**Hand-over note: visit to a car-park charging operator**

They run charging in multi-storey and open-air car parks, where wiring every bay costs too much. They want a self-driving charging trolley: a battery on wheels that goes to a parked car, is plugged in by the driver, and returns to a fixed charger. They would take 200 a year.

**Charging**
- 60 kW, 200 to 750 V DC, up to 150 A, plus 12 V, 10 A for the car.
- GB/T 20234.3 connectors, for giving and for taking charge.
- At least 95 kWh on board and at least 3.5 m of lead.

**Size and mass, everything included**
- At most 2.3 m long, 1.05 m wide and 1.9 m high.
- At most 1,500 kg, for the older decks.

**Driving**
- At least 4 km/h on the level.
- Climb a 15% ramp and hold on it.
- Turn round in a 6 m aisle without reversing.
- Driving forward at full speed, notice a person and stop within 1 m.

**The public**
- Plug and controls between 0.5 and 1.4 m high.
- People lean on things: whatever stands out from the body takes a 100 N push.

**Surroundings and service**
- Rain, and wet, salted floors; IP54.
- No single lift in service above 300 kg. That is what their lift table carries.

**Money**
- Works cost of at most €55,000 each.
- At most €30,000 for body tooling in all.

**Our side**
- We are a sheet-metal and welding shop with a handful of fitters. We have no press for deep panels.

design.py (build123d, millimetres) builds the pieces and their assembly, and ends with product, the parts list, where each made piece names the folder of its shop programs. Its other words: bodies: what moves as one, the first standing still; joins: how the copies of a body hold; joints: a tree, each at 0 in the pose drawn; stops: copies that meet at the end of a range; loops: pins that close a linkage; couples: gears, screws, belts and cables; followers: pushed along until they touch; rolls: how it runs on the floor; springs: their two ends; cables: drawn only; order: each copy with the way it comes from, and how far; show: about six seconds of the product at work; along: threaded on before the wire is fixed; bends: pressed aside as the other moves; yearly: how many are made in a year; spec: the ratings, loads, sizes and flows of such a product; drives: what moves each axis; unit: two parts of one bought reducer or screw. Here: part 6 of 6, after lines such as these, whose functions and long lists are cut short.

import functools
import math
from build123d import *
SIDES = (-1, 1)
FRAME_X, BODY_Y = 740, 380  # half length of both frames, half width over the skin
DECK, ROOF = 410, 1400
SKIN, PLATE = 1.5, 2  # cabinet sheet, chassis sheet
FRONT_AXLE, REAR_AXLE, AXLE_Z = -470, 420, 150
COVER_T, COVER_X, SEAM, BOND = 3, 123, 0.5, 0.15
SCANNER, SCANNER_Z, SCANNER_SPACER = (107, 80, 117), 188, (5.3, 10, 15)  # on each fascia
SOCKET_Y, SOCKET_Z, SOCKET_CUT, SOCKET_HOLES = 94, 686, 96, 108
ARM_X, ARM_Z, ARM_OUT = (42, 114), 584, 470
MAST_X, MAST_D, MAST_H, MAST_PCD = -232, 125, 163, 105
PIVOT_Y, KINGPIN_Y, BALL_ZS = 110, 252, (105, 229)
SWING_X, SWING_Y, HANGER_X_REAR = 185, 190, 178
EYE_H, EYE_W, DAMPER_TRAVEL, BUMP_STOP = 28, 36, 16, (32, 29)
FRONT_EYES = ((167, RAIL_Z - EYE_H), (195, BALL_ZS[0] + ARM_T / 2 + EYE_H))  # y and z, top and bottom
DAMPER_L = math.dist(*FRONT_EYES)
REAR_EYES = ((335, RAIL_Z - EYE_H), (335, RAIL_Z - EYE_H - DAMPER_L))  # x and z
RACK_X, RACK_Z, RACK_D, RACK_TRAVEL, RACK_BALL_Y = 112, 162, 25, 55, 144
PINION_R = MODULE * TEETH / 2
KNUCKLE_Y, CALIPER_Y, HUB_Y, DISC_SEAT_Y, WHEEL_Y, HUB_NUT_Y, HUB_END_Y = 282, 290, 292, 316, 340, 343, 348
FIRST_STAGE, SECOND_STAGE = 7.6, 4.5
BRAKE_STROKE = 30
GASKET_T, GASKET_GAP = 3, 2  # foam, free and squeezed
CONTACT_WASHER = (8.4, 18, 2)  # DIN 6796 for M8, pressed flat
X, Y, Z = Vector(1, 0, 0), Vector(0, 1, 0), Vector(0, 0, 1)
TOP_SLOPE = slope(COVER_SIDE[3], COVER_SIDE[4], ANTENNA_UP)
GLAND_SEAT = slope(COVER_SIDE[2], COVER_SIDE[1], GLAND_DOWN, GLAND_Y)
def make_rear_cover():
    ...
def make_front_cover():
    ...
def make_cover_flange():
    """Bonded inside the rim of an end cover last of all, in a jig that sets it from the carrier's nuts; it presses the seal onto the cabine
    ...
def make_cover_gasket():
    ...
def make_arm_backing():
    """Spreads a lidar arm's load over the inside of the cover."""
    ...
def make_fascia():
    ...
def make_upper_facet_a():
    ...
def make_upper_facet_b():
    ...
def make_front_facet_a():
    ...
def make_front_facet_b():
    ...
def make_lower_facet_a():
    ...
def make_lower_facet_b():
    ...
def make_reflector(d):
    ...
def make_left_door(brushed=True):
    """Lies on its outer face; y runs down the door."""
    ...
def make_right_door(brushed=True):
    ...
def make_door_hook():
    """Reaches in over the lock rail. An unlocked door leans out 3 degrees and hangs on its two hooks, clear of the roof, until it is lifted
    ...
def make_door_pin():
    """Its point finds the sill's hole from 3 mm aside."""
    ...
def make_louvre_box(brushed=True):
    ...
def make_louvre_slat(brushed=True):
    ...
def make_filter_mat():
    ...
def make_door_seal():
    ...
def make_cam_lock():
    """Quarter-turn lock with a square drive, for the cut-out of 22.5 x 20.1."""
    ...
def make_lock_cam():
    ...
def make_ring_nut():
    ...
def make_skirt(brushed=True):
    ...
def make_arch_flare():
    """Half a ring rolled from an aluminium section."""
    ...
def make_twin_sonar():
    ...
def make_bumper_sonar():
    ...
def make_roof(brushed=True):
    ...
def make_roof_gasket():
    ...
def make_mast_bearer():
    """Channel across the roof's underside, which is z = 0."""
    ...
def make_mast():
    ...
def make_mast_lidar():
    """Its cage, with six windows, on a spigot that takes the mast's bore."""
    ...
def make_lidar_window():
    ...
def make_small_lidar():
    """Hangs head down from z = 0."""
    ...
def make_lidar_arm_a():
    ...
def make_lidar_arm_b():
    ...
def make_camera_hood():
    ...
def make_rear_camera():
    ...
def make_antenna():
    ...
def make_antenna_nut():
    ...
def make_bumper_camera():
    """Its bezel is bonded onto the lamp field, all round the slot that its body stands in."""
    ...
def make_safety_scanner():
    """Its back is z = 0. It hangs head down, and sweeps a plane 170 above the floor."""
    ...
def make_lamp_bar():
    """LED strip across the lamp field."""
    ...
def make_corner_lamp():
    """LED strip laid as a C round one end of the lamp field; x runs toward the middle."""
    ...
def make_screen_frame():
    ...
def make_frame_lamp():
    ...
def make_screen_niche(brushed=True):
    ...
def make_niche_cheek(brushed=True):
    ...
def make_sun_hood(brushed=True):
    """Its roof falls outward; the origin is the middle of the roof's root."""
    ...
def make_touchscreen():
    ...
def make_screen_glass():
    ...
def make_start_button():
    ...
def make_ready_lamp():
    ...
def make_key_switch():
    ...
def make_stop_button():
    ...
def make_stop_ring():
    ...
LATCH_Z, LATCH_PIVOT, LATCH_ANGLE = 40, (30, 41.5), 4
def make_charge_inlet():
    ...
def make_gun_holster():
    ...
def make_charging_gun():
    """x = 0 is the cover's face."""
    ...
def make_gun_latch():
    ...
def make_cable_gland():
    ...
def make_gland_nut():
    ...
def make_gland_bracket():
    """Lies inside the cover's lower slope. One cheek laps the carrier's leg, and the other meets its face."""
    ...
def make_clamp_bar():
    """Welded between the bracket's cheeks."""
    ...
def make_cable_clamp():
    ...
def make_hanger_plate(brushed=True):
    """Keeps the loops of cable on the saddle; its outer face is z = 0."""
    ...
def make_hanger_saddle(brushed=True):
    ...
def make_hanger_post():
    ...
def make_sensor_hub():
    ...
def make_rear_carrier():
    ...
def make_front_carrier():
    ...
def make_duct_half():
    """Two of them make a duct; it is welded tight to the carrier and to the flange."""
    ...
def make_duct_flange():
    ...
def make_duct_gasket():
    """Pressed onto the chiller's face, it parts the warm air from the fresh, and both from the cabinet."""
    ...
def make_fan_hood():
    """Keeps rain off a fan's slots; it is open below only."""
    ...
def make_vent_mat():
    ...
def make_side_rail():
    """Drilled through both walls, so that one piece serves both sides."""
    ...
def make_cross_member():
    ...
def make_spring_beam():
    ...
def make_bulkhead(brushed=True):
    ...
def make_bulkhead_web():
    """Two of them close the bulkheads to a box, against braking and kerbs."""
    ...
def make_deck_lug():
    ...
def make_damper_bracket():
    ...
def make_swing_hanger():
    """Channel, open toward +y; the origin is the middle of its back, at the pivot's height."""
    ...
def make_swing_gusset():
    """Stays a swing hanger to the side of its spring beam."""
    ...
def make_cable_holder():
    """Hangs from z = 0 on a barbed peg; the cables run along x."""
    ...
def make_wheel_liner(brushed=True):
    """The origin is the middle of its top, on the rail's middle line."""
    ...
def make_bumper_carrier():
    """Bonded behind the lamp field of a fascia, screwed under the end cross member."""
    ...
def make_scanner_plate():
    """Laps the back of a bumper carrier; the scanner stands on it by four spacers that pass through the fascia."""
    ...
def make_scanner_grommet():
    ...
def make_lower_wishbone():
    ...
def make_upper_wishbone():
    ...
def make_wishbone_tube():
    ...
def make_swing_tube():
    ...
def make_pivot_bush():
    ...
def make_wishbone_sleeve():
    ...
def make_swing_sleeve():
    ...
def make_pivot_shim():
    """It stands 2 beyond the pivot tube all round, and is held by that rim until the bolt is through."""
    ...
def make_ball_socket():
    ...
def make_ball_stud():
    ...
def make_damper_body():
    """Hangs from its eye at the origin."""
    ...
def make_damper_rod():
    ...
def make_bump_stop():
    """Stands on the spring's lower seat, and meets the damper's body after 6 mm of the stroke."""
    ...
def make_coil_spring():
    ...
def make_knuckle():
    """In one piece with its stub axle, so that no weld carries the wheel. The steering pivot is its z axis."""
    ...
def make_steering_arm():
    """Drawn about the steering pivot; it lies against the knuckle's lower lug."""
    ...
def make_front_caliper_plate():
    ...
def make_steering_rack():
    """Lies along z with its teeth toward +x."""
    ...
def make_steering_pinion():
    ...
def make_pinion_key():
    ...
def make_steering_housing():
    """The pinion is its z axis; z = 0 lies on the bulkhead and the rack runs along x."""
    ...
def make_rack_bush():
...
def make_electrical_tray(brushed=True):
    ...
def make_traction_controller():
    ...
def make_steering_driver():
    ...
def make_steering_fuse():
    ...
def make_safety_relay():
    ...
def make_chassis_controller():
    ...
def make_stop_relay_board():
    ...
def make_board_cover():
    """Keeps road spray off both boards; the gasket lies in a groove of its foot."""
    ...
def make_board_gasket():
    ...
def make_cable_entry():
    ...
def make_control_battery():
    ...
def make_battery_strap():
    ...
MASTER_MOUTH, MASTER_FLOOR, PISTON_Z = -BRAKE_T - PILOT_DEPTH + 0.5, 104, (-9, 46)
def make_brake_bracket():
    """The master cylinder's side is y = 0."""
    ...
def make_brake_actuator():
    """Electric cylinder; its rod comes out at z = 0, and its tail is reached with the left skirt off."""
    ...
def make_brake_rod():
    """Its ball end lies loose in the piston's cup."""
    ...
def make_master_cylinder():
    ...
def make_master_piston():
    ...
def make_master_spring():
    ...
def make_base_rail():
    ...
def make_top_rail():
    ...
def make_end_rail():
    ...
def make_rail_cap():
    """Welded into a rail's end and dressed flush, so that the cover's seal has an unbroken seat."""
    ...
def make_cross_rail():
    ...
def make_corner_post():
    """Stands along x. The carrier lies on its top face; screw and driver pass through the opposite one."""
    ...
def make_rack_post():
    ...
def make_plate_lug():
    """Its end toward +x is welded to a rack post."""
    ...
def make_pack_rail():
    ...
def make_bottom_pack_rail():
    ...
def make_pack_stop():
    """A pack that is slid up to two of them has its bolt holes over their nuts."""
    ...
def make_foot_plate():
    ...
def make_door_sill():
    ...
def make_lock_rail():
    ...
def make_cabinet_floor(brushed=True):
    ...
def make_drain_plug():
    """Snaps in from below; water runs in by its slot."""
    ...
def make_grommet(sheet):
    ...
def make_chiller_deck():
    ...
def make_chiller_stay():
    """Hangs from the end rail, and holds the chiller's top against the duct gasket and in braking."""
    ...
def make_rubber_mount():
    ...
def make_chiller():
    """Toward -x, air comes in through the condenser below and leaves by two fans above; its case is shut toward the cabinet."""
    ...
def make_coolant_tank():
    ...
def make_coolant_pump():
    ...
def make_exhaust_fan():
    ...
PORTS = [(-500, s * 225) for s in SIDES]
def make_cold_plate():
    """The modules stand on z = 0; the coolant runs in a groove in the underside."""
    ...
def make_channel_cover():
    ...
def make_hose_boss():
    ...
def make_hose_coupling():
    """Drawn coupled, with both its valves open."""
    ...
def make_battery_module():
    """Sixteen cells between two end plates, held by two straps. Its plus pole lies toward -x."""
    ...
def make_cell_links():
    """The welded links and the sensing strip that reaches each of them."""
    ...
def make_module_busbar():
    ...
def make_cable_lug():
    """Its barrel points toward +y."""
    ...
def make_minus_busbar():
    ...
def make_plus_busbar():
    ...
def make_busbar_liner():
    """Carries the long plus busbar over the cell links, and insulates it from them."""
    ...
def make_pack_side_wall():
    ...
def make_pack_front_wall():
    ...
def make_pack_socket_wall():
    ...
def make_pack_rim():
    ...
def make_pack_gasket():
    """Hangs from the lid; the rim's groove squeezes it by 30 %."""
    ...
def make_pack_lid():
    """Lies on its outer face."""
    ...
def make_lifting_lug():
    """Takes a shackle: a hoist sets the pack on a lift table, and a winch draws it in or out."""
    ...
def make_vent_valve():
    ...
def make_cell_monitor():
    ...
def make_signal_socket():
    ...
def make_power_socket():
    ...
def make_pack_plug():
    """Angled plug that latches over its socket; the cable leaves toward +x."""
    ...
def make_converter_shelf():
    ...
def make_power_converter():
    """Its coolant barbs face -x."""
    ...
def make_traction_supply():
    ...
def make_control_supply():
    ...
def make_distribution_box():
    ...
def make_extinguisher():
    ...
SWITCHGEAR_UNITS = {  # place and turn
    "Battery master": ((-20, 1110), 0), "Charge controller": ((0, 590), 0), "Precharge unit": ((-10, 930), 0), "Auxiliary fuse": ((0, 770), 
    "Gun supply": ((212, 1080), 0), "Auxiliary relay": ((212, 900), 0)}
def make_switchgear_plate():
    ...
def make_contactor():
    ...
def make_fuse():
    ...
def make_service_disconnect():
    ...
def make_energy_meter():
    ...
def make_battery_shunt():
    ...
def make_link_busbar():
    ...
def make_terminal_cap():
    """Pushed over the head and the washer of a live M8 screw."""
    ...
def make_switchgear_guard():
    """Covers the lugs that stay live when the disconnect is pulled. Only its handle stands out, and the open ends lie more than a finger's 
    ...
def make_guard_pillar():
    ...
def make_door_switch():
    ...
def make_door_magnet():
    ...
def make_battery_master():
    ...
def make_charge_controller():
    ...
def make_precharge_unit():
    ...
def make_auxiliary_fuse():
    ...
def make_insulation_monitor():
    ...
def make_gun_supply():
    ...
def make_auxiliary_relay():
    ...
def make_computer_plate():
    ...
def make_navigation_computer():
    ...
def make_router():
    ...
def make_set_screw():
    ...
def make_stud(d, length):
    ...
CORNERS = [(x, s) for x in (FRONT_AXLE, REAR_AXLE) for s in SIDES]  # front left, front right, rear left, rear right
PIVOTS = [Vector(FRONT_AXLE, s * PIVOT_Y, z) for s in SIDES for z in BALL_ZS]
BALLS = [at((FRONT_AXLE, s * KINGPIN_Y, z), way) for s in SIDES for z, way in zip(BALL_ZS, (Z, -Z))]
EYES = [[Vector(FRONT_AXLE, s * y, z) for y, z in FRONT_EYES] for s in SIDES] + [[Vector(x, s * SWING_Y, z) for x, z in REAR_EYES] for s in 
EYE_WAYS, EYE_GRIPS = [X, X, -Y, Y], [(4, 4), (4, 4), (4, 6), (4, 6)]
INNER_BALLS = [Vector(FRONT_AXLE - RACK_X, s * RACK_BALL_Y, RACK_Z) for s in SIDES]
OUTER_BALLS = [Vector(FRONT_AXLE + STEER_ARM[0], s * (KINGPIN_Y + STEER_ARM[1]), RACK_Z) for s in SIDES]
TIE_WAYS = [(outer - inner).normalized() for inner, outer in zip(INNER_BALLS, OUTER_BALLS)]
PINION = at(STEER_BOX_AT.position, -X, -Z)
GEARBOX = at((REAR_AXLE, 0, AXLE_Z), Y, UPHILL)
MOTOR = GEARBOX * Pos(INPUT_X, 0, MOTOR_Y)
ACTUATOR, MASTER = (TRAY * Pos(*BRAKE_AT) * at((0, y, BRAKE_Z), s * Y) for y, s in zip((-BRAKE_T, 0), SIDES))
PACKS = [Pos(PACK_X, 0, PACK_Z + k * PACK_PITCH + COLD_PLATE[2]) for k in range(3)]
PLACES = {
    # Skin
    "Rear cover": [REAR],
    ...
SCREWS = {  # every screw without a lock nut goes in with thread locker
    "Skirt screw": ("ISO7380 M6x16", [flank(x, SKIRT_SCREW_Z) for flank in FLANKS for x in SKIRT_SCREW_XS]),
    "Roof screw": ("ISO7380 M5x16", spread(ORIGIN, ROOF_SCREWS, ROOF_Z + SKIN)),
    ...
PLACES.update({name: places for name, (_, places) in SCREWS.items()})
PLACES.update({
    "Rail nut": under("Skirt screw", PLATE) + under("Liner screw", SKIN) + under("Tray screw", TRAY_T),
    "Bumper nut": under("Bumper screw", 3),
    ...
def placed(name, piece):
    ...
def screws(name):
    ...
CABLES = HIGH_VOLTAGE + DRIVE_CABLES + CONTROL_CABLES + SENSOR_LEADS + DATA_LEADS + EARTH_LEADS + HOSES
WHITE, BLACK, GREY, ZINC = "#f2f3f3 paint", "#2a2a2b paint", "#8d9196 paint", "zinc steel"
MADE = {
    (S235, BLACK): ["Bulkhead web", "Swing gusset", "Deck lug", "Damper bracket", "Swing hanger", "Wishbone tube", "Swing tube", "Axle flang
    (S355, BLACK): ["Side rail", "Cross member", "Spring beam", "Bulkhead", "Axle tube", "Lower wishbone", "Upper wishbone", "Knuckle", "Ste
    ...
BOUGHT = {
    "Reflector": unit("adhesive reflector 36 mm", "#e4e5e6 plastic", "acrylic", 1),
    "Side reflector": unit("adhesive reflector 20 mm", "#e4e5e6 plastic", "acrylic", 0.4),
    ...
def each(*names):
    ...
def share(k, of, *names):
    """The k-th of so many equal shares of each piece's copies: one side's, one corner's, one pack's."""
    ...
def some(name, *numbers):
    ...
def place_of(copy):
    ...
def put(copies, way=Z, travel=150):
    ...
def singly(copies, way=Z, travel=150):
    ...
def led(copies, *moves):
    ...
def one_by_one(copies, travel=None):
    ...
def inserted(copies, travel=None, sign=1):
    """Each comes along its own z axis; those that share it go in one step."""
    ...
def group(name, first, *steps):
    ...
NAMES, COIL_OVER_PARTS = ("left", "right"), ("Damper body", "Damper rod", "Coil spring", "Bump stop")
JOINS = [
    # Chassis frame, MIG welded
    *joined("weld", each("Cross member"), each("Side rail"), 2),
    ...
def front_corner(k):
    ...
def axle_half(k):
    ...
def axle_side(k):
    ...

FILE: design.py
def pack_steps(k):
    mine = lambda *names: share(k, 3, *names)
    lugs = mine("Lifting lug")
    return [
        *group(f"socket wall {k + 1}", mine("Pack socket wall"), put(mine("Monitor stud"), X, 30)),
        *group(f"tub {k + 1}", mine("Cold plate"), put(mine("Channel cover"), -Z, 30), put(mine("Hose boss"), Z, 30), put(mine("Pack side wall"), Z, 30), put([f"@socket wall {k + 1}"], X, 30), put(mine("Pack front wall"), Z, 30),
               put(mine("Pack rim"), Z, 30), put(lugs[:2], -Y, 30), put(lugs[2:], Y, 30)),
        *group(f"plus busbar {k + 1}", mine("Plus busbar"), put(mine("Busbar liner"), -Z, 10)),
        *group(f"pack lid {k + 1}", mine("Pack lid"), put(mine("Pack gasket"), -Z, 20)),
        *group(f"pack {k + 1}", [f"@tub {k + 1}"], put(mine("Hose coupling"), Z, 20), put(mine("Power socket", "Signal socket"), X, 40), put(mine("Vent valve"), -X, 20), inserted(mine("Socket nut", "Vent nut"), 40),
               put(mine("Cell monitor"), -X, 40), inserted(mine("Monitor nut"), 20),
               *[put(list(both_parts), Z, 230) for both_parts in zip(mine("Battery module"), mine("Cell links"))], inserted(mine("Module bolt")),
               put(mine("Module busbar", "Minus busbar") + [f"@plus busbar {k + 1}"], Z, 120), inserted(mine("Terminal washer", "Pole washer"), 120), inserted(mine("Terminal screw")), inserted(mine("Pole screw"), 120), inserted(mine("Module cap"), 20),
               put([f"@pack lid {k + 1}"], Z, 30), inserted(mine("Lid screw"))),
        *put([f"@pack {k + 1}"], -Y, 720), *one_by_one(mine("Pack bolt")), *put(mine("Power plug", "Signal plug"), X, 60)]


def fascia_steps(k):
    mine, out, name = lambda *names: share(k, 2, *names), X * -SIDES[k], ("rear fascia", "front fascia")[k]
    return [
        *group(f"{name} carrier", mine("Bumper carrier"), put(mine("Scanner plate"), -out, 20), put(mine("Scanner grommet"), out, 15)),
        *group(name, mine("Fascia"), put(mine("Lower facet A", "Lower facet B"), out, 120), inserted(mine("Reflector"), 20), put(mine("Lamp bar", "Bumper camera"), out, 60), inserted(mine("Corner lamp"), 30),
               inserted(mine("Bumper sonar"), 35), put([f"@{name} carrier"], -out, 160), inserted(mine("Carrier nut"), 8),
               put(mine("Scanner spacer"), out, 25), put(mine("Safety scanner"), out, 30), inserted(mine("Scanner screw")), inserted(some("Sensor hub", k + 1), 30), inserted(mine("Hub screw"))),
        *put([f"@{name}"], out, 200), *inserted(mine("Bumper screw"))]


def door_steps(k):
    out, name, mine = Y * SIDES[k], f"{NAMES[k]} door", lambda *names: share(k, 2, *names)
    return [
        *group(f"{NAMES[k]} louvre", mine("Louvre box"), put(mine("Louvre slat"), out, 40)),
        *group(name, each(name.capitalize()), put([f"@{NAMES[k]} louvre"], -out, 40), put(some("Earth stud", 6 + k) + mine("Door hook"), -out, 20), put(mine("Door pin"), Z, 25), put(mine("Earth tab"), -out, 20), put(mine("Filter mat", "Door magnet") + some("Earth nut", 6 + k), -out, 20), put(mine("Door seal"), -out, 40),
               put(mine("Cam lock"), out, 40), put(mine("Lock nut"), -out, 35), put(mine("Lock cam"), -out, 20)),
        # The door is lowered onto its pins with its hooks over the lock rail, tilted in with its cams turned aside, and locked by a quarter turn; it is drawn locked and lowered in
        *led([f"@{name}"], Z * 18, out * 80),
        *group(f"{NAMES[k]} skirt", mine("Skirt"), put(mine("Arch flare"), out, 40), put(mine("Twin sonar", "Side reflector"), out, 30)),
        *put([f"@{NAMES[k]} skirt"], out, 80), *inserted(mine("Skirt screw"))]


FRAME_EARTHS = (1, 2, 3, 4, 5, 9, 11)
ORDER = [
    {"put": some("Side rail", 1)}, *put(each("Cross member"), Y, 60), *put(some("Side rail", 2), Y, 60), *put(each("Bulkhead"), -Z, 100), *put(each("Bulkhead web"), -Z, 280), *put(each("Spring beam"), Z, 80), *put(each("Deck lug"), Z, 40),
    *put(each("Swing hanger") + some("Damper bracket", 1, 2, 3, 4), -Z, 80), *put(each("Swing gusset"), -Z, 280), *inserted(each("Rail nut", "Bumper nut"), 20), *put(each("Cable holder"), -Z, 20),
    *[step for k, s in enumerate(SIDES) for step in group(f"{NAMES[k]} bellows", share(k, 2, "Rack bellows"), put(share(k, 2, "Bellows clamp"), -s * Y, 15))],
    *group("steering box", each("Steering housing"), inserted(each("Rack bush"), 40), put(each("Tail bearing inner", "Tail bearing outer"), -X, 70), put(each("Steering rack"), Y, 200), put(each("Steering pinion"), -X, 70),
           put(each("Pinion bearing inner", "Pinion bearing outer"), -X, 80), put(each("Pinion key"), -Z, 20), put(each("Steering gearmotor", "Worm wheel", "Steering encoder"), -X, 70),
           *[step for k, s in enumerate(SIDES) for step in (put(share(k, 2, "Inner joint", "Tie rod"), s * Y, 30), put([f"@{NAMES[k]} bellows"], s * Y, 210), put(share(k, 2, "Tie rod nut"), TIE_WAYS[k], 40), put(share(k, 2, "Tie rod end", "Tie rod stud"), TIE_WAYS[k], 35))]),
    *put(["@steering box"], -X, 200), *inserted(each("Steering bolt")),
    *front_corner(0), *front_corner(1),
    *axle_half(0), *axle_half(1),
    *group("rear axle", each("Gearbox case", "Differential", "Side gear", "Lay shaft", "Input shaft"), inserted(each("Flange dowel", "Flange seal"), 20), put(["@left axle half"], -Y, 40), put(["@right axle half"], Y, 40), one_by_one(each("Flange screw")),
           put(each("Stabiliser bar"), -Z, 80), inserted(each("Stabiliser bolt")), put(each("Traction stator", "Traction rotor", "Parking brake", "Motor encoder"), Y, 60), inserted(each("Motor screw")), axle_side(0), axle_side(1)),
    *put(["@rear axle"], -Z, 280), *put(share(2, 3, "Pivot shim"), -Z, 40), *inserted(each("Swing bolt")), *inserted(some("Damper bolt", 5, 7)), *inserted(some("Damper nut", 5, 7), 30), *inserted(share(2, 3, "Pivot washer"), 25), *inserted(share(2, 3, "Pivot nut"), 25),
    *[step for k, (_, s) in enumerate(CORNERS) for step in put(share(k, 4, "Wheel liner"), s * Y, 120)], *inserted(each("Liner screw")),
    *group("brake unit", each("Brake bracket"), put(each("Master cylinder", "Master piston", "Master spring"), Y, 40), put(each("Brake actuator", "Brake rod"), -Y, 40), inserted(each("Cylinder screw"))),
    *group("board cover", each("Board cover"), put(each("Board gasket"), -Z, 10), put(each("Cable entry"), Z, 15)),
    *group("tray", each("Electrical tray"), put(each("Standoff", "Tray nut", "Controller nut"), -Z, 25), put(each("Chassis controller", "Stop relay board"), Z, 60), inserted(each("Board screw")),
           put(each("Traction controller", "Steering driver", "Steering fuse", "Safety relay", "Control battery") + ["@brake unit", "@board cover"], Z, 230), put(each("Battery strap"), Z, 230), inserted(each("Controller screw", "Driver screw", "Cover screw"))),
    *put(["@tray"], -Z, 260), *inserted(each("Tray screw")),
    *[step for k, (_, s) in enumerate(CORNERS) for step in (
        *group(f"wheel {k + 1}", share(k, 4, "Rim"), put(share(k, 4, "Wheel disc"), s * Y, 50), put(share(k, 4, "Tyre"), -s * Y, 90)),
        *put([f"@wheel {k + 1}"], s * Y, 100), *inserted(share(k, 4, "Wheel bolt")),
        *group(f"cap {k + 1}", share(k, 4, "Wheel cap"), put(share(k, 4, "Cap magnet"), -s * Y, 20)), *put([f"@cap {k + 1}"], s * Y, 50))],
    # Once the frame is welded, jigs drill its rails and lugs and hold the pack nuts and stops to be tacked
    *group("cabinet frame", each("Cabinet floor"), put(each("Base rail"), Z, 60), put(each("Door sill"), Z, 60), put(some("Cross rail", 1, 2, 3, 4), Z, 60), put(each("Foot plate", "Bottom pack rail"), Z, 60), put(each("Chiller deck"), Z, 40),
           put(each("Corner post", "Rack post"), Z, 40), put(each("Pack rail"), Y, 740), put(each("Top rail"), Z, 40), put(some("Cross rail", 5, 6) + each("End rail"), Z, 60), inserted(each("Rail cap", "Plate lug"), 20), inserted(each("Chiller stay"), 40),
           put(some("Lock rail", 1), -Y, 40), put(some("Lock rail", 2), Y, 40), *[led([nut for nut in each("Pack nut") if place_of(nut).position.X * e < 0], -Z * 10, e * X * 80, Z * 100, -Y * 700) for e in SIDES], put(each("Pack stop"), Z, 20),
           inserted(some("Earth stud", *FRAME_EARTHS), 20), inserted(each("Roof nut"), 22), put(each("Floor grommet"), Z, 30), put(each("Drain plug"), -Z, 15), put(each("Door switch"), -X, 15), inserted(some("Earth nut", *FRAME_EARTHS), 20)),
    *put(["@cabinet frame"], Z, 60), *inserted(each("Cabinet bolt")),
    *pack_steps(0), *pack_steps(1), *pack_steps(2),
    *inserted(each("Rubber mount"), 30), *put(each("Chiller", "Coolant tank", "Coolant pump"), -X, 260), *inserted(each("Chiller screw")),
    *group("shelf", each("Converter shelf"), inserted(each("Shelf nut"), 8), put(each("Power converter", "Traction supply", "Control supply", "Distribution box", "Extinguisher"), Z, 60), inserted(each("Converter screw"), 110)),
    *put(["@shelf"], Z, 220), *inserted(each("Shelf bolt")),
    *group("switchgear", each("Switchgear plate"), inserted(each("Switchgear nut"), 8), put(each("Contactor", "Fuse", "Service disconnect", "Energy meter", "Battery shunt", *SWITCHGEAR_UNITS), X, 40), inserted(each("Switchgear screw")),
           put(each("Link busbar"), X, 60), put(each("Cable lug"), X, 60), inserted(each("Stud washer"), 20), inserted(each("Stud screw")), inserted(each("Terminal cap"), 12), inserted(each("Guard pillar"), 20)),
    *group("computers", each("Computer plate"), inserted(each("Computer nut"), 8), put(each("Navigation computer", "Router", "Network switch"), -X, 30), inserted(each("Computer screw"))),
    *led(["@switchgear"], X * 5, -Y * 760), *led(["@computers"], -X * 20, -Y * 760), *inserted(each("Plate screw"), 160), *put(each("Switchgear guard"), X, 100), *inserted(each("Guard screw")),
    *group("hanger", each("Hanger plate"), put(each("Hanger saddle", "Hanger post"), -X, 40)),
    *group("gland bracket", each("Gland bracket"), inserted(each("Clamp bar"), 60)),
    *group("rear carrier", each("Rear carrier"), inserted(share(0, 2, "Leg nut"), 8), put(["@gland bracket"], -Z, 90), put(each("Niche cheek"), -X, 90), put(each("Screen niche"), X, 90), put(each("Sun hood"), X, 60), put(each("Carrier stud")[:-2], X, 25), put(some("Earth stud", 10), -X, 20), put(some("Earth nut", 10), -X, 20)),
    *group("front carrier", each("Front carrier"), inserted(share(1, 2, "Leg nut"), 8), singly(each("Duct half"), X, 40), put(each("Duct flange"), X, 40), put(each("Fan stud") + each("Carrier stud")[-2:], -X, 45)),
    *group("rear cover", each("Rear cover"), put(each("Upper facet A", "Upper facet B"), X, 150), inserted(each("Antenna"), 30), inserted(each("Antenna nut"), 30, -1),
           put(each("Camera hood"), TOP_SLOPE.z_dir, 40), inserted(each("Hood screw")), put(each("Rear camera"), X, 30), put(["@rear carrier"], -X, 240),
           inserted(each("Cable gland"), 30), led(each("Gland nut"), GLAND_SEAT.z_dir * -12, GLAND_SEAT.y_dir * -30, -X * 90), inserted(each("Cable clamp"), 40), inserted(each("Clamp screw")), put(each("Screen frame"), X, 120), put(each("Frame lamp"), X, 120),
           put(each("Touchscreen", "Screen glass"), X, 150), inserted(each("Screen screw")), put(some("Stop ring", 1), X, 30), put(each("Start button", "Ready lamp", "Key switch") + some("Stop button", 1), X, 60), inserted(each("Button nut")[:-1], 50),
           put(each("Charge inlet", "Gun holster"), -X, 40), inserted(some("Sensor hub", 3), 30), inserted(each("Stud nut")[:-2], 20), put(["@hanger"], X, 40), inserted(each("Hanger screw")),
           put(some("Cover flange", 1), -X, 60), put(some("Cover gasket", 1), -X, 60)),
    *group("front cover", each("Front cover"), put(each("Front facet A", "Front facet B"), -X, 150), put(each("Lidar arm A"), -Y, 40), put(each("Lidar arm B"), Y, 40), inserted(each("Arm backing"), 20, -1), inserted(each("Arm screw")),
           put(some("Small lidar", 1, 2), -Z, 30), inserted(some("Lidar screw", 1, 2, 3, 4), 45), put(each("Vent mat"), X, 20), put(["@front carrier"], X, 180),
           inserted(each("Exhaust fan") + some("Sensor hub", 4), 45), inserted(each("Fan nut") + each("Stud nut")[-2:], 20), put(each("Fan hood") + some("Stop ring", 2), -X, 30), put(some("Stop button", 2), -X, 60), inserted(each("Button nut")[-1:], 50),
           put(some("Cover flange", 2), X, 60), put(some("Cover gasket", 2) + each("Duct gasket"), X, 60)),
    *put(["@rear cover"], X, 120), *put(["@front cover"], -X, 120), *inserted(each("Carrier screw"), 60),
    *fascia_steps(0), *fascia_steps(1),
    *door_steps(0), *door_steps(1),
    *group("roof", each("Roof"), put(each("Mast bearer") + some("Earth stud", 8), -Z, 30), put(each("Roof gasket") + some("Earth nut", 8), -Z, 30), put(each("Roof grommet"), Z, 20), put(each("Mast"), Z, 30), inserted(each("Mast screw")), put(each("Mast lidar", "Lidar window"), Z, 45), put(each("Mast set screw"), Y, 30)),
    *put(["@roof"], Z, 60), *inserted(each("Roof screw")),
    # The gun goes straight in while its latch rides over the catch
    {**put(each("Charging gun", "Gun latch"), X, 90)[0], "turn": {"at": [FRAME_X, SOCKET_Y, SOCKET_Z], "axis": [1, 0, 0], "angle": 30}},
]


# ---------------------------------------------------------------- What moves

def swing(pivot, top, low):
    """The angles, droop and bump, at which a damper between the eyes top and low comes to its ends."""
    a, b = math.dist(pivot, top), math.dist(pivot, low)
    angle = lambda length: math.degrees(math.acos((a * a + b * b - length * length) / (2 * a * b)))
    return [round(angle(DAMPER_L) - angle(DAMPER_L + s * DAMPER_TRAVEL), 2) for s in (1, -1)]


def joint(name, kind, on, moves, spot, way, span=None, **more):
    return {"name": name, "type": kind, "on": on, "moves": moves, "at": list(spot), "axis": list(way), **({"range": span} if span else {}), **more}


def wheel_end(k):
    return share(k, 4, "Brake disc", "Disc screw", "Tyre", "Rim", "Wheel disc", "Wheel cap", "Cap magnet", "Wheel bolt")


CORNER_NAMES = [f"{side} {end}" for end in ("front", "rear") for side in NAMES]
FRONT_SWING, REAR_SWING = swing((PIVOT_Y, BALL_ZS[0]), *FRONT_EYES), swing((SWING_X, AXLE_Z), *REAR_EYES)
STEERING = round(math.degrees(RACK_TRAVEL / PINION_R), 1)
GUN_DRAW = 100
ARMS = ["left lower wishbone", "right lower wishbone", "rear axle", "rear axle"]

BODIES = {
    "frame": some("Side rail", 1),
    "rear axle": [*each("Axle tube", "Axle flange", "Bearing housing", "Rear caliper plate", "Trailing arm", "Arm spacer", "Swing tube", "Stabiliser bar", "Stabiliser bolt", "Axle bearing outer", "Axle seal", "Gearbox case", "Traction stator", "Parking brake", "Motor encoder", "Flange screw", "Flange dowel", "Flange seal", "Retainer screw", "Motor screw"),
                  *share(2, 3, "Pivot bush"), *share(1, 2, "Brake caliper", "Caliper screw"), *some("Damper bolt", 6, 8), *some("Damper nut", 6, 8)],
    "rotor": each("Traction rotor", "Input shaft"),
    "lay shaft": each("Lay shaft"),
    "differential": each("Differential"),
    "pinion": each("Steering pinion", "Pinion key", "Worm wheel", "Tail bearing inner", "Pinion bearing inner"),
    "rack": each("Steering rack", "Inner joint"),
    "brake rod": each("Brake rod"),
    "master piston": each("Master piston"),
    "gun": each("Charging gun"),
    "gun latch": each("Gun latch"),
}
JOINTS = [
    joint("rear suspension", "hinge", "frame", "rear axle", (SWING_X, 0, AXLE_Z), -Y, REAR_SWING),
    joint("drive", "hinge", "rear axle", "differential", GEARBOX.position, -Y),
    joint("lay shaft", "hinge", "rear axle", "lay shaft", PLACES["Lay shaft"][0].position, -Y),
    joint("traction rotor", "hinge", "rear axle", "rotor", MOTOR.position, -Y),
    joint("steering", "hinge", "frame", "pinion", PINION.position, X, [-STEERING, STEERING]),
    joint("rack", "slide", "frame", "rack", (FRONT_AXLE - RACK_X, 0, RACK_Z), Y, [-RACK_TRAVEL, RACK_TRAVEL]),
    joint("brake", "slide", "frame", "brake rod", ACTUATOR.position, Y, [0, BRAKE_STROKE]),
    joint("master piston", "slide", "frame", "master piston", (MASTER * Pos(0, 0, 20)).position, Y, [0, BRAKE_STROKE]),
    joint("gun", "slide", "frame", "gun", (FRAME_X + COVER_X - 30, SOCKET_Y, SOCKET_Z), X, [0, GUN_DRAW], comes_out=True, after={"gun latch": LATCH_ANGLE}, holds_by=["Gun latch-1", "Gun holster-1"]),
    joint("gun latch", "hinge", "gun", "gun latch", (FRAME_X + COVER_X + LATCH_PIVOT[0], SOCKET_Y, SOCKET_Z + LATCH_PIVOT[1]), Y, [0, LATCH_ANGLE], holds_by=["Gun latch-1", "Charging gun-1"]),
]
LOOPS, SPRINGS = [], [{"copy": "Master spring-1", "from": ["frame", list((MASTER * Pos(0, 0, MASTER_FLOOR)).position)], "to": ["master piston", list(PLACES["Master spring"][0].position)]}]

for k, (side, s) in enumerate(zip(NAMES, SIDES)):
    low, high = 2 * k + 1, 2 * k + 2
    BODIES[f"{side} lower wishbone"] = [*share(k, 2, "Lower wishbone"), *some("Wishbone tube", low), *share(low - 1, 6, "Pivot bush"), *some("Ball socket", low), *some("Damper bracket", 5 + k), *some("Damper bolt", high), *some("Damper nut", high)]
    BODIES[f"{side} upper wishbone"] = [*share(k, 2, "Upper wishbone"), *some("Wishbone tube", high), *share(low, 6, "Pivot bush"), *some("Ball socket", high)]
    BODIES[f"{side} knuckle"] = [*share(k, 2, "Knuckle", "Steering arm", "Front caliper plate", "Ball stud", "Tie rod stud", "Taper cone", "Cone spacer", "Hub shield"), *some("Ball nut", low, high, 5 + k), *share(k, 4, "Hub washer", "Hub nut", "Brake caliper", "Caliper screw")]
    BODIES[f"{side} tie rod"] = share(k, 2, "Tie rod", "Tie rod nut", "Tie rod end")
    BODIES[f"{side} front wheel"] = share(k, 2, "Front hub", "Taper cup", "Hub seal") + wheel_end(k)
    BODIES[f"{side} rear wheel"] = share(k, 2, "Rear hub", "Half shaft", "Shaft key", "Side gear", "Axle bearing inner") + share(2 + k, 4, "Hub washer", "Hub nut") + wheel_end(2 + k)
    JOINTS += [
        joint(f"{side} front suspension", "hinge", "frame", f"{side} lower wishbone", PIVOTS[2 * k], s * X, FRONT_SWING),
        joint(f"{side} upper wishbone", "hinge", "frame", f"{side} upper wishbone", PIVOTS[2 * k + 1], s * X),
        joint(f"{side} steering pivot", "ball", f"{side} lower wishbone", f"{side} knuckle", BALLS[2 * k].position, Z),
        joint(f"{side} tie rod", "ball", "rack", f"{side} tie rod", INNER_BALLS[k], TIE_WAYS[k]),
        joint(f"{side} front wheel", "hinge", f"{side} knuckle", f"{side} front wheel", (FRONT_AXLE, s * (HUB_Y + 32), AXLE_Z), -Y),
        joint(f"{side} rear wheel", "hinge", "rear axle", f"{side} rear wheel", (REAR_AXLE, s * (BEARING_Y + 8), AXLE_Z), -Y)]
    LOOPS += [
        {"between": [f"{side} knuckle", f"{side} upper wishbone"], "type": "ball", "at": list(BALLS[2 * k + 1].position), "axis": [0, 0, 1]},
        {"between": [f"{side} knuckle", f"{side} tie rod"], "type": "ball", "at": list(OUTER_BALLS[k]), "axis": [0, 0, 1]}]
for k, (name, (top, low), way) in enumerate(zip(CORNER_NAMES, EYES, EYE_WAYS)):
    BODIES[f"{name} damper"], BODIES[f"{name} damper rod"] = share(k, 4, "Damper body", "Coil spring"), share(k, 4, "Damper rod", "Bump stop")
    down = (low - top).normalized()
    JOINTS += [joint(f"{name} damper eye", "hinge", "frame", f"{name} damper", top, way), joint(f"{name} damper", "slide", f"{name} damper", f"{name} damper rod", top + down * 88, -down)]
    LOOPS += [{"between": [f"{name} damper rod", ARMS[k]], "at": list(low), "axis": list(way)}]
    SPRINGS += [{"copy": f"Coil spring-{k + 1}", "from": [f"{name} damper", list(top + down * 30)], "to": [f"{name} damper rod", list(low - down * 30)]}]

if __name__ == "__main__":
    assembly = Compound(children=[
        *placed("Rear cover", make_rear_cover()),  # Rear cover
        *placed("Front cover", make_front_cover()),  # Front cover
        *placed("Fascia", make_fascia()),  # Fascia
        *placed("Rear carrier", make_rear_carrier()),  # Rear carrier
        *placed("Front carrier", make_front_carrier()),  # Front carrier
        *placed("Cover flange", make_cover_flange()),  # Cover flange
        *placed("Cover gasket", make_cover_gasket()),  # Cover gasket
        *placed("Duct half", make_duct_half()),  # Duct half
        *placed("Duct flange", make_duct_flange()),  # Duct flange
        *placed("Duct gasket", make_duct_gasket()),  # Duct gasket
        *placed("Fan hood", make_fan_hood()),  # Fan hood
        *placed("Vent mat", make_vent_mat()),  # Vent mat
        *placed("Arm backing", make_arm_backing()),  # Arm backing
        *placed("Upper facet A", make_upper_facet_a()),  # Upper facet A
        *placed("Upper facet B", make_upper_facet_b()),  # Upper facet B
        *placed("Front facet A", make_front_facet_a()),  # Front facet A
        *placed("Front facet B", make_front_facet_b()),  # Front facet B
        *placed("Lower facet A", make_lower_facet_a()),  # Lower facet A
        *placed("Lower facet B", make_lower_facet_b()),  # Lower facet B
        *placed("Reflector", make_reflector(36)),  # Reflector
        *placed("Side reflector", make_reflector(20)),  # Side reflector
        *placed("Left door", make_left_door()),  # Left door
        *placed("Right door", make_right_door()),  # Right door
        *placed("Door hook", make_door_hook()),  # Door hook
        *placed("Louvre box", make_louvre_box()),  # Louvre box
        *placed("Louvre slat", make_louvre_slat()),  # Louvre slat
        *placed("Filter mat", make_filter_mat()),  # Filter mat
        *placed("Door seal", make_door_seal()),  # Door seal
        *placed("Cam lock", make_cam_lock()),  # Cam lock
        *placed("Lock cam", make_lock_cam()),  # Lock cam
        *placed("Lock nut", make_ring_nut()),  # Lock nut
        *placed("Door switch", make_door_switch()),  # Door switch
        *placed("Door magnet", make_door_magnet()),  # Door magnet
        *placed("Earth stud", make_earth_stud()),  # Earth stud
        *placed("Earth tab", make_earth_tab()),  # Earth tab
        *placed("Earth nut", make_nut(6, 10, 5.2)),  # Earth nut
        *placed("Skirt", make_skirt()),  # Skirt
        *placed("Arch flare", make_arch_flare()),  # Arch flare
        *placed("Twin sonar", make_twin_sonar()),  # Twin sonar
        *placed("Bumper sonar", make_bumper_sonar()),  # Bumper sonar
        *placed("Roof", make_roof()),  # Roof
        *placed("Roof gasket", make_roof_gasket()),  # Roof gasket
        *placed("Mast bearer", make_mast_bearer()),  # Mast bearer
        *placed("Mast", make_mast()),  # Mast
        *placed("Mast lidar", make_mast_lidar()),  # Mast lidar
        *placed("Lidar window", make_lidar_window()),  # Lidar window
        *placed("Lidar arm A", make_lidar_arm_a()),  # Lidar arm A
        *placed("Lidar arm B", make_lidar_arm_b()),  # Lidar arm B
        *placed("Small lidar", make_small_lidar()),  # Small lidar
        *placed("Camera hood", make_camera_hood()),  # Camera hood
        *placed("Rear camera", make_rear_camera()),  # Rear camera
        *placed("Antenna", make_antenna()),  # Antenna
        *placed("Antenna nut", make_antenna_nut()),  # Antenna nut
        *placed("Bumper camera", make_bumper_camera()),  # Bumper camera
        *placed("Safety scanner", make_safety_scanner()),  # Safety scanner
        *placed("Scanner plate", make_scanner_plate()),  # Scanner plate
        *placed("Scanner grommet", make_scanner_grommet()),  # Scanner grommet
        *placed("Scanner spacer", annulus(*SCANNER_SPACER)),  # Scanner spacer
        *placed("Lamp bar", make_lamp_bar()),  # Lamp bar
        *placed("Corner lamp", make_corner_lamp()),  # Corner lamp
        *placed("Screen frame", make_screen_frame()),  # Screen frame
        *placed("Frame lamp", make_frame_lamp()),  # Frame lamp
        *placed("Screen niche", make_screen_niche()),  # Screen niche
        *placed("Niche cheek", make_niche_cheek()),  # Niche cheek
        *placed("Sun hood", make_sun_hood()),  # Sun hood
        *placed("Touchscreen", make_touchscreen()),  # Touchscreen
        *placed("Screen glass", make_screen_glass()),  # Screen glass
        *placed("Start button", make_start_button()),  # Start button
        *placed("Ready lamp", make_ready_lamp()),  # Ready lamp
        *placed("Key switch", make_key_switch()),  # Key switch
        *placed("Stop button", make_stop_button()),  # Stop button
        *placed("Stop ring", make_stop_ring()),  # Stop ring
        *placed("Button nut", make_ring_nut()),  # Button nut
        *placed("Charge inlet", make_charge_inlet()),  # Charge inlet
        *placed("Gun holster", make_gun_holster()),  # Gun holster
        *placed("Charging gun", make_charging_gun()),  # Charging gun
        *placed("Gun latch", make_gun_latch()),  # Gun latch
        *placed("Cable gland", make_cable_gland()),  # Cable gland
        *placed("Gland nut", make_gland_nut()),  # Gland nut
        *placed("Gland bracket", make_gland_bracket()),  # Gland bracket
        *placed("Clamp bar", make_clamp_bar()),  # Clamp bar
        *placed("Cable clamp", make_cable_clamp()),  # Cable clamp
        *placed("Hanger plate", make_hanger_plate()),  # Hanger plate
        *placed("Hanger saddle", make_hanger_saddle()),  # Hanger saddle
        *placed("Hanger post", make_hanger_post()),  # Hanger post
        *placed("Sensor hub", make_sensor_hub()),  # Sensor hub
        *placed("Carrier stud", make_stud(5, 15)),  # Carrier stud
        *placed("Fan stud", make_stud(5, 35)),  # Fan stud
        *placed("Stud nut", make_nut(5, 8, 4.7)),  # Stud nut
        *placed("Fan nut", make_nut(5, 8, 4.7)),  # Fan nut
        *placed("Roof grommet", make_grommet(SKIN)),  # Roof grommet
        *placed("Door pin", make_door_pin()),  # Door pin
        *placed("Mast set screw", make_set_screw()),  # Mast set screw
        *placed("Side rail", make_side_rail()),  # Side rail
        *placed("Cross member", make_cross_member()),  # Cross member
        *placed("Spring beam", make_spring_beam()),  # Spring beam
        *placed("Bulkhead", make_bulkhead()),  # Bulkhead
        *placed("Bulkhead web", make_bulkhead_web()),  # Bulkhead web
        *placed("Swing gusset", make_swing_gusset()),  # Swing gusset
        *placed("Cable holder", make_cable_holder()),  # Cable holder
        *placed("Deck lug", make_deck_lug()),  # Deck lug
        *placed("Damper bracket", make_damper_bracket()),  # Damper bracket
        *placed("Swing hanger", make_swing_hanger()),  # Swing hanger
        *placed("Wheel liner", make_wheel_liner()),  # Wheel liner
        *placed("Bumper carrier", make_bumper_carrier()),  # Bumper carrier
        *placed("Lower wishbone", make_lower_wishbone()),  # Lower wishbone
        *placed("Upper wishbone", make_upper_wishbone()),  # Upper wishbone
        *placed("Wishbone tube", make_wishbone_tube()),  # Wishbone tube
        *placed("Swing tube", make_swing_tube()),  # Swing tube
        *placed("Pivot bush", make_pivot_bush()),  # Pivot bush
        *placed("Wishbone sleeve", make_wishbone_sleeve()),  # Wishbone sleeve
        *placed("Swing sleeve", make_swing_sleeve()),  # Swing sleeve
        *placed("Pivot shim", make_pivot_shim()),  # Pivot shim
        *placed("Pivot washer", annulus(10.5, 20, 2)),  # Pivot washer
        *placed("Pivot nut", make_nut(10, 16, 8.4, 3)),  # Pivot nut
        *placed("Ball socket", make_ball_socket()),  # Ball socket
        *placed("Ball stud", make_ball_stud()),  # Ball stud
        *placed("Ball nut", make_nut(12, 18, 10.8, 3.6)),  # Ball nut
        *placed("Damper body", make_damper_body()),  # Damper body
        *placed("Damper rod", make_damper_rod()),  # Damper rod
        *placed("Coil spring", make_coil_spring()),  # Coil spring
        *placed("Bump stop", make_bump_stop()),  # Bump stop
        *placed("Damper nut", make_nut(12, 18, 10.8, 3.6)),  # Damper nut
        *placed("Knuckle", make_knuckle()),  # Knuckle
        *placed("Steering arm", make_steering_arm()),  # Steering arm
        *placed("Front caliper plate", make_front_caliper_plate()),  # Front caliper plate
        *placed("Steering housing", make_steering_housing()),  # Steering housing
        *placed("Steering rack", make_steering_rack()),  # Steering rack
        *placed("Rack bush", make_rack_bush()),  # Rack bush
        *placed("Rack bellows", make_rack_bellows()),  # Rack bellows
        *placed("Bellows clamp", make_bellows_clamp()),  # Bellows clamp
        *placed("Steering pinion", make_steering_pinion()),  # Steering pinion
        *placed("Pinion key", make_pinion_key()),  # Pinion key
        *placed("Tail bearing inner", make_inner_ring(12, 28, 8)),  # Tail bearing inner
        *placed("Tail bearing outer", make_outer_ring(12, 28, 8)),  # Tail bearing outer
        *placed("Pinion bearing inner", make_inner_ring(20, 42, 12)),  # Pinion bearing inner
        *placed("Pinion bearing outer", make_outer_ring(20, 42, 12)),  # Pinion bearing outer
        *placed("Steering gearmotor", make_steering_gearmotor()),  # Steering gearmotor
        *placed("Worm wheel", make_worm_wheel()),  # Worm wheel
        *placed("Steering encoder", make_steering_encoder()),  # Steering encoder
        *placed("Inner joint", make_inner_joint()),  # Inner joint
        *placed("Tie rod", make_tie_rod()),  # Tie rod
        *placed("Tie rod nut", make_nut(12, 18, 6)),  # Tie rod nut
        *placed("Tie rod end", make_tie_rod_end()),  # Tie rod end
        *placed("Tie rod stud", make_ball_stud()),  # Tie rod stud
        *placed("Front hub", make_front_hub()),  # Front hub
        *placed("Rear hub", make_rear_hub()),  # Rear hub
        *placed("Taper cone", make_taper_cone()),  # Taper cone
        *placed("Taper cup", make_taper_cup()),  # Taper cup
        *placed("Cone spacer", make_cone_spacer()),  # Cone spacer
        *placed("Hub seal", annulus(40, 52, 7)),  # Hub seal
        *placed("Hub shield", make_hub_shield()),  # Hub shield
        *placed("Hub washer", annulus(21, 37, 3)),  # Hub washer
        *placed("Hub nut", make_nut(20, 30, 10)),  # Hub nut
        *placed("Brake disc", make_brake_disc()),  # Brake disc
        *placed("Brake caliper", make_brake_caliper()),  # Brake caliper
        *placed("Tyre", make_tyre()),  # Tyre
        *placed("Rim", make_rim()),  # Rim
        *placed("Wheel disc", make_wheel_disc()),  # Wheel disc
        *placed("Wheel cap", make_wheel_cap()),  # Wheel cap
        *placed("Cap magnet", make_cap_magnet()),  # Cap magnet
        *placed("Axle tube", make_axle_tube()),  # Axle tube
        *placed("Axle flange", make_axle_flange()),  # Axle flange
        *placed("Flange dowel", make_flange_dowel()),  # Flange dowel
        *placed("Flange seal", make_flange_seal()),  # Flange seal
        *placed("Bearing housing", make_bearing_housing()),  # Bearing housing
        *placed("Rear caliper plate", make_rear_caliper_plate()),  # Rear caliper plate
        *placed("Trailing arm", make_trailing_arm()),  # Trailing arm
        *placed("Arm spacer", make_arm_spacer()),  # Arm spacer
        *placed("Stabiliser bar", make_stabiliser_bar()),  # Stabiliser bar
        *placed("Half shaft", make_half_shaft()),  # Half shaft
        *placed("Shaft key", make_shaft_key()),  # Shaft key
        *placed("Axle bearing inner", make_inner_ring(*AXLE_BEARING)),  # Axle bearing inner
        *placed("Axle bearing outer", make_outer_ring(*AXLE_BEARING)),  # Axle bearing outer
        *placed("Axle seal", annulus(35, 47, 7)),  # Axle seal
        *placed("Gearbox case", make_gearbox_case()),  # Gearbox case
        *placed("Differential", make_differential()),  # Differential
        *placed("Side gear", make_side_gear()),  # Side gear
        *placed("Lay shaft", make_lay_shaft()),  # Lay shaft
        *placed("Input shaft", make_input_shaft()),  # Input shaft
        *placed("Traction stator", make_traction_stator()),  # Traction stator
        *placed("Traction rotor", make_traction_rotor()),  # Traction rotor
        *placed("Parking brake", make_parking_brake()),  # Parking brake
        *placed("Motor encoder", make_motor_encoder()),  # Motor encoder
        *placed("Electrical tray", make_electrical_tray()),  # Electrical tray
        *placed("Traction controller", make_traction_controller()),  # Traction controller
        *placed("Steering driver", make_steering_driver()),  # Steering driver
        *placed("Steering fuse", make_steering_fuse()),  # Steering fuse
        *placed("Safety relay", make_safety_relay()),  # Safety relay
        *placed("Standoff", make_standoff()),  # Standoff
        *placed("Chassis controller", make_chassis_controller()),  # Chassis controller
        *placed("Stop relay board", make_stop_relay_board()),  # Stop relay board
        *placed("Board cover", make_board_cover()),  # Board cover
        *placed("Board gasket", make_board_gasket()),  # Board gasket
        *placed("Cable entry", make_cable_entry()),  # Cable entry
        *placed("Control battery", make_control_battery()),  # Control battery
        *placed("Battery strap", make_battery_strap()),  # Battery strap
        *placed("Brake bracket", make_brake_bracket()),  # Brake bracket
        *placed("Brake actuator", make_brake_actuator()),  # Brake actuator
        *placed("Brake rod", make_brake_rod()),  # Brake rod
        *placed("Master cylinder", make_master_cylinder()),  # Master cylinder
        *placed("Master piston", make_master_piston()),  # Master piston
        *placed("Master spring", make_master_spring()),  # Master spring
        *placed("Cabinet floor", make_cabinet_floor()),  # Cabinet floor
        *placed("Floor grommet", make_grommet(PLATE)),  # Floor grommet
        *placed("Drain plug", make_drain_plug()),  # Drain plug
        *placed("Base rail", make_base_rail()),  # Base rail
        *placed("Top rail", make_top_rail()),  # Top rail
        *placed("End rail", make_end_rail()),  # End rail
        *placed("Rail cap", make_rail_cap()),  # Rail cap
        *placed("Cross rail", make_cross_rail()),  # Cross rail
        *placed("Corner post", make_corner_post()),  # Corner post
        *placed("Rack post", make_rack_post()),  # Rack post
        *placed("Plate lug", make_plate_lug()),  # Plate lug
        *placed("Bottom pack rail", make_bottom_pack_rail()),  # Bottom pack rail
        *placed("Pack rail", make_pack_rail()),  # Pack rail
        *placed("Pack stop", make_pack_stop()),  # Pack stop
        *placed("Foot plate", make_foot_plate()),  # Foot plate
        *placed("Door sill", make_door_sill()),  # Door sill
        *placed("Lock rail", make_lock_rail()),  # Lock rail
        *placed("Chiller deck", make_chiller_deck()),  # Chiller deck
        *placed("Chiller stay", make_chiller_stay()),  # Chiller stay
        *placed("Rubber mount", make_rubber_mount()),  # Rubber mount
        *placed("Chiller", make_chiller()),  # Chiller
        *placed("Coolant tank", make_coolant_tank()),  # Coolant tank
        *placed("Coolant pump", make_coolant_pump()),  # Coolant pump
        *placed("Exhaust fan", make_exhaust_fan()),  # Exhaust fan
        *placed("Cold plate", make_cold_plate()),  # Cold plate
        *placed("Channel cover", make_channel_cover()),  # Channel cover
        *placed("Hose boss", make_hose_boss()),  # Hose boss
        *placed("Hose coupling", make_hose_coupling()),  # Hose coupling
        *placed("Battery module", make_battery_module()),  # Battery module
        *placed("Cell links", make_cell_links()),  # Cell links
        *placed("Module busbar", make_module_busbar()),  # Module busbar
        *placed("Minus busbar", make_minus_busbar()),  # Minus busbar
        *placed("Plus busbar", make_plus_busbar()),  # Plus busbar
        *placed("Busbar liner", make_busbar_liner()),  # Busbar liner
        *placed("Pack front wall", make_pack_front_wall()),  # Pack front wall
        *placed("Pack socket wall", make_pack_socket_wall()),  # Pack socket wall
        *placed("Pack side wall", make_pack_side_wall()),  # Pack side wall
        *placed("Pack rim", make_pack_rim()),  # Pack rim
        *placed("Lifting lug", make_lifting_lug()),  # Lifting lug
        *placed("Pack gasket", make_pack_gasket()),  # Pack gasket
        *placed("Vent valve", make_vent_valve()),  # Vent valve
        *placed("Vent nut", make_ring_nut()),  # Vent nut
        *placed("Pack lid", make_pack_lid()),  # Pack lid
        *placed("Cell monitor", make_cell_monitor()),  # Cell monitor
        *placed("Monitor stud", make_stud(5, 15)),  # Monitor stud
        *placed("Monitor nut", make_nut(5, 8, 4.7)),  # Monitor nut
        *placed("Power socket", make_power_socket()),  # Power socket
        *placed("Signal socket", make_signal_socket()),  # Signal socket
        *placed("Socket nut", make_ring_nut()),  # Socket nut
        *placed("Power plug", make_pack_plug()),  # Power plug
        *placed("Signal plug", make_pack_plug()),  # Signal plug
        *placed("Converter shelf", make_converter_shelf()),  # Converter shelf
        *placed("Power converter", make_power_converter()),  # Power converter
        *placed("Traction supply", make_traction_supply()),  # Traction supply
        *placed("Control supply", make_control_supply()),  # Control supply
        *placed("Distribution box", make_distribution_box()),  # Distribution box
        *placed("Extinguisher", make_extinguisher()),  # Extinguisher
        *placed("Switchgear plate", make_switchgear_plate()),  # Switchgear plate
        *placed("Contactor", make_contactor()),  # Contactor
        *placed("Fuse", make_fuse()),  # Fuse
        *placed("Service disconnect", make_service_disconnect()),  # Service disconnect
        *placed("Energy meter", make_energy_meter()),  # Energy meter
        *placed("Battery shunt", make_battery_shunt()),  # Battery shunt
        *placed("Link busbar", make_link_busbar()),  # Link busbar
        *placed("Cable lug", make_cable_lug()),  # Cable lug
        *placed("Battery master", make_battery_master()),  # Battery master
        *placed("Charge controller", make_charge_controller()),  # Charge controller
        *placed("Precharge unit", make_precharge_unit()),  # Precharge unit
        *placed("Auxiliary fuse", make_auxiliary_fuse()),  # Auxiliary fuse
        *placed("Insulation monitor", make_insulation_monitor()),  # Insulation monitor
        *placed("Gun supply", make_gun_supply()),  # Gun supply
        *placed("Auxiliary relay", make_auxiliary_relay()),  # Auxiliary relay
        *placed("Guard pillar", make_guard_pillar()),  # Guard pillar
        *placed("Switchgear guard", make_switchgear_guard()),  # Switchgear guard
        *placed("Computer plate", make_computer_plate()),  # Computer plate
        *placed("Navigation computer", make_navigation_computer()),  # Navigation computer
        *placed("Router", make_router()),  # Router
        *placed("Network switch", make_sensor_hub()),  # Network switch
        *screws("Skirt screw"),  # Skirt screw
        *screws("Roof screw"),  # Roof screw
        *screws("Mast screw"),  # Mast screw
        *screws("Carrier screw"),  # Carrier screw
        *screws("Bumper screw"),  # Bumper screw
        *screws("Arm screw"),  # Arm screw
        *screws("Hood screw"),  # Hood screw
        *screws("Scanner screw"),  # Scanner screw
        *screws("Clamp screw"),  # Clamp screw
        *screws("Lidar screw"),  # Lidar screw
        *screws("Screen screw"),  # Screen screw
        *screws("Hanger screw"),  # Hanger screw
        *screws("Hub screw"),  # Hub screw
        *screws("Liner screw"),  # Liner screw
        *screws("Wishbone bolt"),  # Wishbone bolt
        *screws("Swing bolt"),  # Swing bolt
        *screws("Damper bolt"),  # Damper bolt
        *screws("Steering bolt"),  # Steering bolt
        *screws("Disc screw"),  # Disc screw
        *screws("Caliper screw"),  # Caliper screw
        *screws("Wheel bolt"),  # Wheel bolt
        *screws("Flange screw"),  # Flange screw
        *screws("Retainer screw"),  # Retainer screw
        *screws("Stabiliser bolt"),  # Stabiliser bolt
        *screws("Motor screw"),  # Motor screw
        *screws("Tray screw"),  # Tray screw
        *screws("Controller screw"),  # Controller screw
        *screws("Driver screw"),  # Driver screw
        *screws("Cover screw"),  # Cover screw
        *screws("Board screw"),  # Board screw
        *screws("Cylinder screw"),  # Cylinder screw
        *screws("Cabinet bolt"),  # Cabinet bolt
        *screws("Chiller screw"),  # Chiller screw
        *screws("Module bolt"),  # Module bolt
        *screws("Terminal screw"),  # Terminal screw
        *screws("Pole screw"),  # Pole screw
        *screws("Lid screw"),  # Lid screw
        *screws("Pack bolt"),  # Pack bolt
        *screws("Shelf bolt"),  # Shelf bolt
        *screws("Converter screw"),  # Converter screw
        *screws("Plate screw"),  # Plate screw
        *screws("Switchgear screw"),  # Switchgear screw
        *screws("Stud screw"),  # Stud screw
        *screws("Guard screw"),  # Guard screw
        *screws("Computer screw"),  # Computer screw
        *placed("Rail nut", make_rivet_nut(6)),  # Rail nut
        *placed("Bumper nut", make_rivet_nut(6)),  # Bumper nut
        *placed("Leg nut", make_clinch_nut(5, 8.7, 2)),  # Leg nut
        *placed("Roof nut", make_rivet_nut(5, GASKET_GAP)),  # Roof nut
        *placed("Pack nut", make_nut(10, 16, 8.4)),  # Pack nut
        *placed("Carrier nut", make_clinch_nut(5, 8.7, 2)),  # Carrier nut
        *placed("Tray nut", make_clinch_nut(5, 8.7, 2)),  # Tray nut
        *placed("Controller nut", make_clinch_nut(6, 11, 4)),  # Controller nut
        *placed("Shelf nut", make_clinch_nut(5, 8.7, 2)),  # Shelf nut
        *placed("Switchgear nut", make_clinch_nut(5, 8.7, 2)),  # Switchgear nut
        *placed("Computer nut", make_clinch_nut(5, 8.7, 2)),  # Computer nut
        *placed("Stud washer", annulus(*CONTACT_WASHER)),  # Stud washer
        *placed("Terminal washer", annulus(*CONTACT_WASHER)),  # Terminal washer
        *placed("Pole washer", annulus(*CONTACT_WASHER)),  # Pole washer
        *placed("Terminal cap", make_terminal_cap()),  # Terminal cap
        *placed("Module cap", make_terminal_cap()),  # Module cap
    ])

product = {
    "name": "Autonomous mobile DC charging robot",
    "yearly": 200,
    "pieces": {
        **{name: {"folder": name.lower().replace(" ", "_"), "material": material, "finish": finish} for (material, finish), names in MADE.items() for name in names},
        **BOUGHT,
        **{name: {"bought": size} for name, (size, _) in SCREWS.items()},
        "Skirt screw": {"bought": SCREWS["Skirt screw"][0], "finish": WHITE},
    },
    "bodies": BODIES,
    "joins": JOINS,
    "joints": JOINTS,
    "loops": LOOPS,
    "springs": SPRINGS,
    "couples": [
        {"follows": "rack", "drive": "steering", "ratio": math.radians(PINION_R), "between": ["Steering rack-1", "Steering pinion-1"]},
        {"follows": "lay shaft", "drive": "drive", "ratio": -SECOND_STAGE, "between": ["Lay shaft-1", "Differential-1"], "unit": True},
        {"follows": "traction rotor", "drive": "lay shaft", "ratio": -FIRST_STAGE, "between": ["Input shaft-1", "Lay shaft-1"], "unit": True},
        # Both rear wheels turn with the differential, as they do straight ahead; in a bend it lets them differ
        *[{"follows": f"{side} rear wheel", "drive": "drive", "ratio": 1, "between": [f"Side gear-{k + 1}", "Differential-1"], "unit": True} for k, side in enumerate(NAMES)],
    ],
    "followers": [{"joint": "master piston", "between": ["Master piston-1", "Brake rod-1"], "toward": -1}],
    "stops": [
        *[{"joint": "rack", "at": -s * RACK_TRAVEL, "between": [f"Inner joint-{k + 1}", f"Rack bush-{k + 1}"]} for k, s in enumerate(SIDES)],
        *[{"joint": "gun latch", "at": end, "between": ["Gun latch-1", "Charging gun-1"]} for end in (0, LATCH_ANGLE)],
        {"joint": "gun", "at": 0, "between": ["Charging gun-1", "Gun holster-1"]},
        *[{"joint": "brake", "at": end, "between": ["Brake rod-1", "Brake actuator-1"]} for end in (0, BRAKE_STROKE)],
        *[{"joint": name, "at": end, "between": [f"Damper rod-{k}", f"Damper body-{k}"]} for name, k, span in (("left front suspension", 1, FRONT_SWING), ("right front suspension", 2, FRONT_SWING), ("rear suspension", 3, REAR_SWING)) for end in span],
    ],
    # The small end of a bellows is tied to its inner joint, and the folds follow; it is drawn at rest and without the tie
    "bends": [[f"Rack bellows-{k}", f"{name}-{k}"] for k in (1, 2) for name in ("Inner joint", "Tie rod")] + [[f"Bump stop-{k}", f"Damper body-{k}"] for k in (1, 2, 3, 4)],
    "drives": [
        # 9.5 N m x 34.2 x 0.95 climbs a 15 % ramp; the controller limits the peak. The service brake is let off while the robot steers at a standstill on the level, and the parking brake holds it; on a slope the discs stay on at a standstill
        {"joint": "drive", "by": ["Traction stator-1", "Traction rotor-1"], "rated": 310, "peak": 560, "speed": 525, "brake": True},
        {"joint": "steering", "by": ["Steering gearmotor-1", "Worm wheel-1"], "rated": 28, "peak": 56, "speed": 170},
        {"joint": "brake", "by": ["Brake actuator-1", "Brake rod-1"], "rated": 1500, "peak": 2000, "speed": 100},
    ],
    "rolls": {"along": [-1, 0, 0], "wheels": [[f"{name} wheel", f"Tyre-{k + 1}"] for k, name in enumerate(CORNER_NAMES)], "driven_by": "left rear wheel"},  # both rear wheels drive

    # Rails. 461 V DC, 150 A: three packs in series, disconnect, fuse and shunt, precharge and main contactors, distribution box (converters, traction supply, chiller); the inlet feeds it through two contactors.
    # The battery master reads the cells, the shunt and, through the auxiliary fuses, both poles for its insulation monitor. It works the precharge relay, the main contactors and, by CAN, the chiller.
    # 200 to 750 V DC, 150 A: two converters, meter, fuse, two output contactors, gun, in 32 mm2 or more to a pole, under an insulation monitor of its own. The meter has its shunt in the plus and a sense lead to the minus.
    # 12 V, 10 A: gun supply, on a fused way of the distribution box; auxiliary relay; A+ and A- of the gun.
    # The charge controller switches inlet, output and auxiliary relay, reads that monitor and the meter, and passes the car's demand on to both converters by CAN.
    # 48 V, 85 A and 170 A peak: traction supply with its 125 A fuse; traction controller (three phases, encoder) and, behind a 30 A fuse, the steering driver (motor, encoder).
    # 24 V, 12 A: control battery, and its charger, which is fed ahead of the main contactors, so that it runs through a stop and brings a flat control battery back.
    # The battery master's latching contact lies in that charger's remote input: a low cell opens it, and it stays open until a charger on the inlet wakes the master with its 12 V, by way of the charge controller.
    # The key switch turns off that charger with one pole, and the relay board's main relay with the other. Behind the relay: parking brake, safety relay with scanners, chassis controller (sonars, bumper hubs with lamps),
    # charge controller (panel hub, battery master, insulation monitor, meter), computer (mast lidar, screen, router, front hub with fans, network switch with cameras and small lidars).
    # The safety relay reads, each on two channels, the stop button at either end, both door switches in series (10 mA), and both scanners. The leading one's field reaches 1.5 m ahead: the robot stops from 1.37 m/s in 0.8 m. The rear one's reaches 0.5 m back: the robot reverses at 0.3 m/s at most, and stops in 0.18 m.
    # Its first group of contacts goes to each drive's safe torque off by a two-channel lead of its own, and feeds the parking brake; the second feeds all contactor coils (1.5 A) by way of the battery master.
    # A stop button or an open door drops both groups until the start button resets them. Either scanner drops the first, until its field has been clear for two seconds.
    # The brake cylinder has its own driver and its own fuse on the control battery. When the first group falls, for whatever reason, it applies all four discs and holds them. For towing, it and the parking brake are released by hand.
    # Inlet, gun, chiller, doors, roof and rear carrier have their own earth leads to studs on the frame; packs and plates are bonded by their bolts.
    "cables": CABLES,
    "order": ORDER,
    "show": [
        {"move": {"steering": 150}, "seconds": 0.9},
        {"move": {"steering": -150}, "seconds": 1.4},
        {"move": {"steering": 0}, "seconds": 0.8},
        {"move": {"drive": -360}, "seconds": 2},
        {"move": {"brake": 25, "gun latch": LATCH_ANGLE}, "seconds": 0.4},
        {"move": {"gun": GUN_DRAW}, "seconds": 0.8},
        {"light": True, "seconds": 0.7},
    ],
    "spec": {
        "size": [None, 2 * ARM_OUT, ROOF + MAST_H + 82],
        "grams": 1300000,
        "volts": 461,
        "watts": 60000,
        "ip": 54,
        "work": [{"drive": "steering", "by": "motor", "out": "rack", "travel": 2 * RACK_TRAVEL, "newtons": 1430, "rated": 28000}],  # 80 N m at each pivot, at a standstill
        "flows": [{"of": "water", "bar": 2, "bore": 3, **{end: list((PACKS[0] * Pos(*port, 25)).position) for end, port in zip(("in", "out"), PORTS)}}],  # with glycol, through a cold plate
    },
}
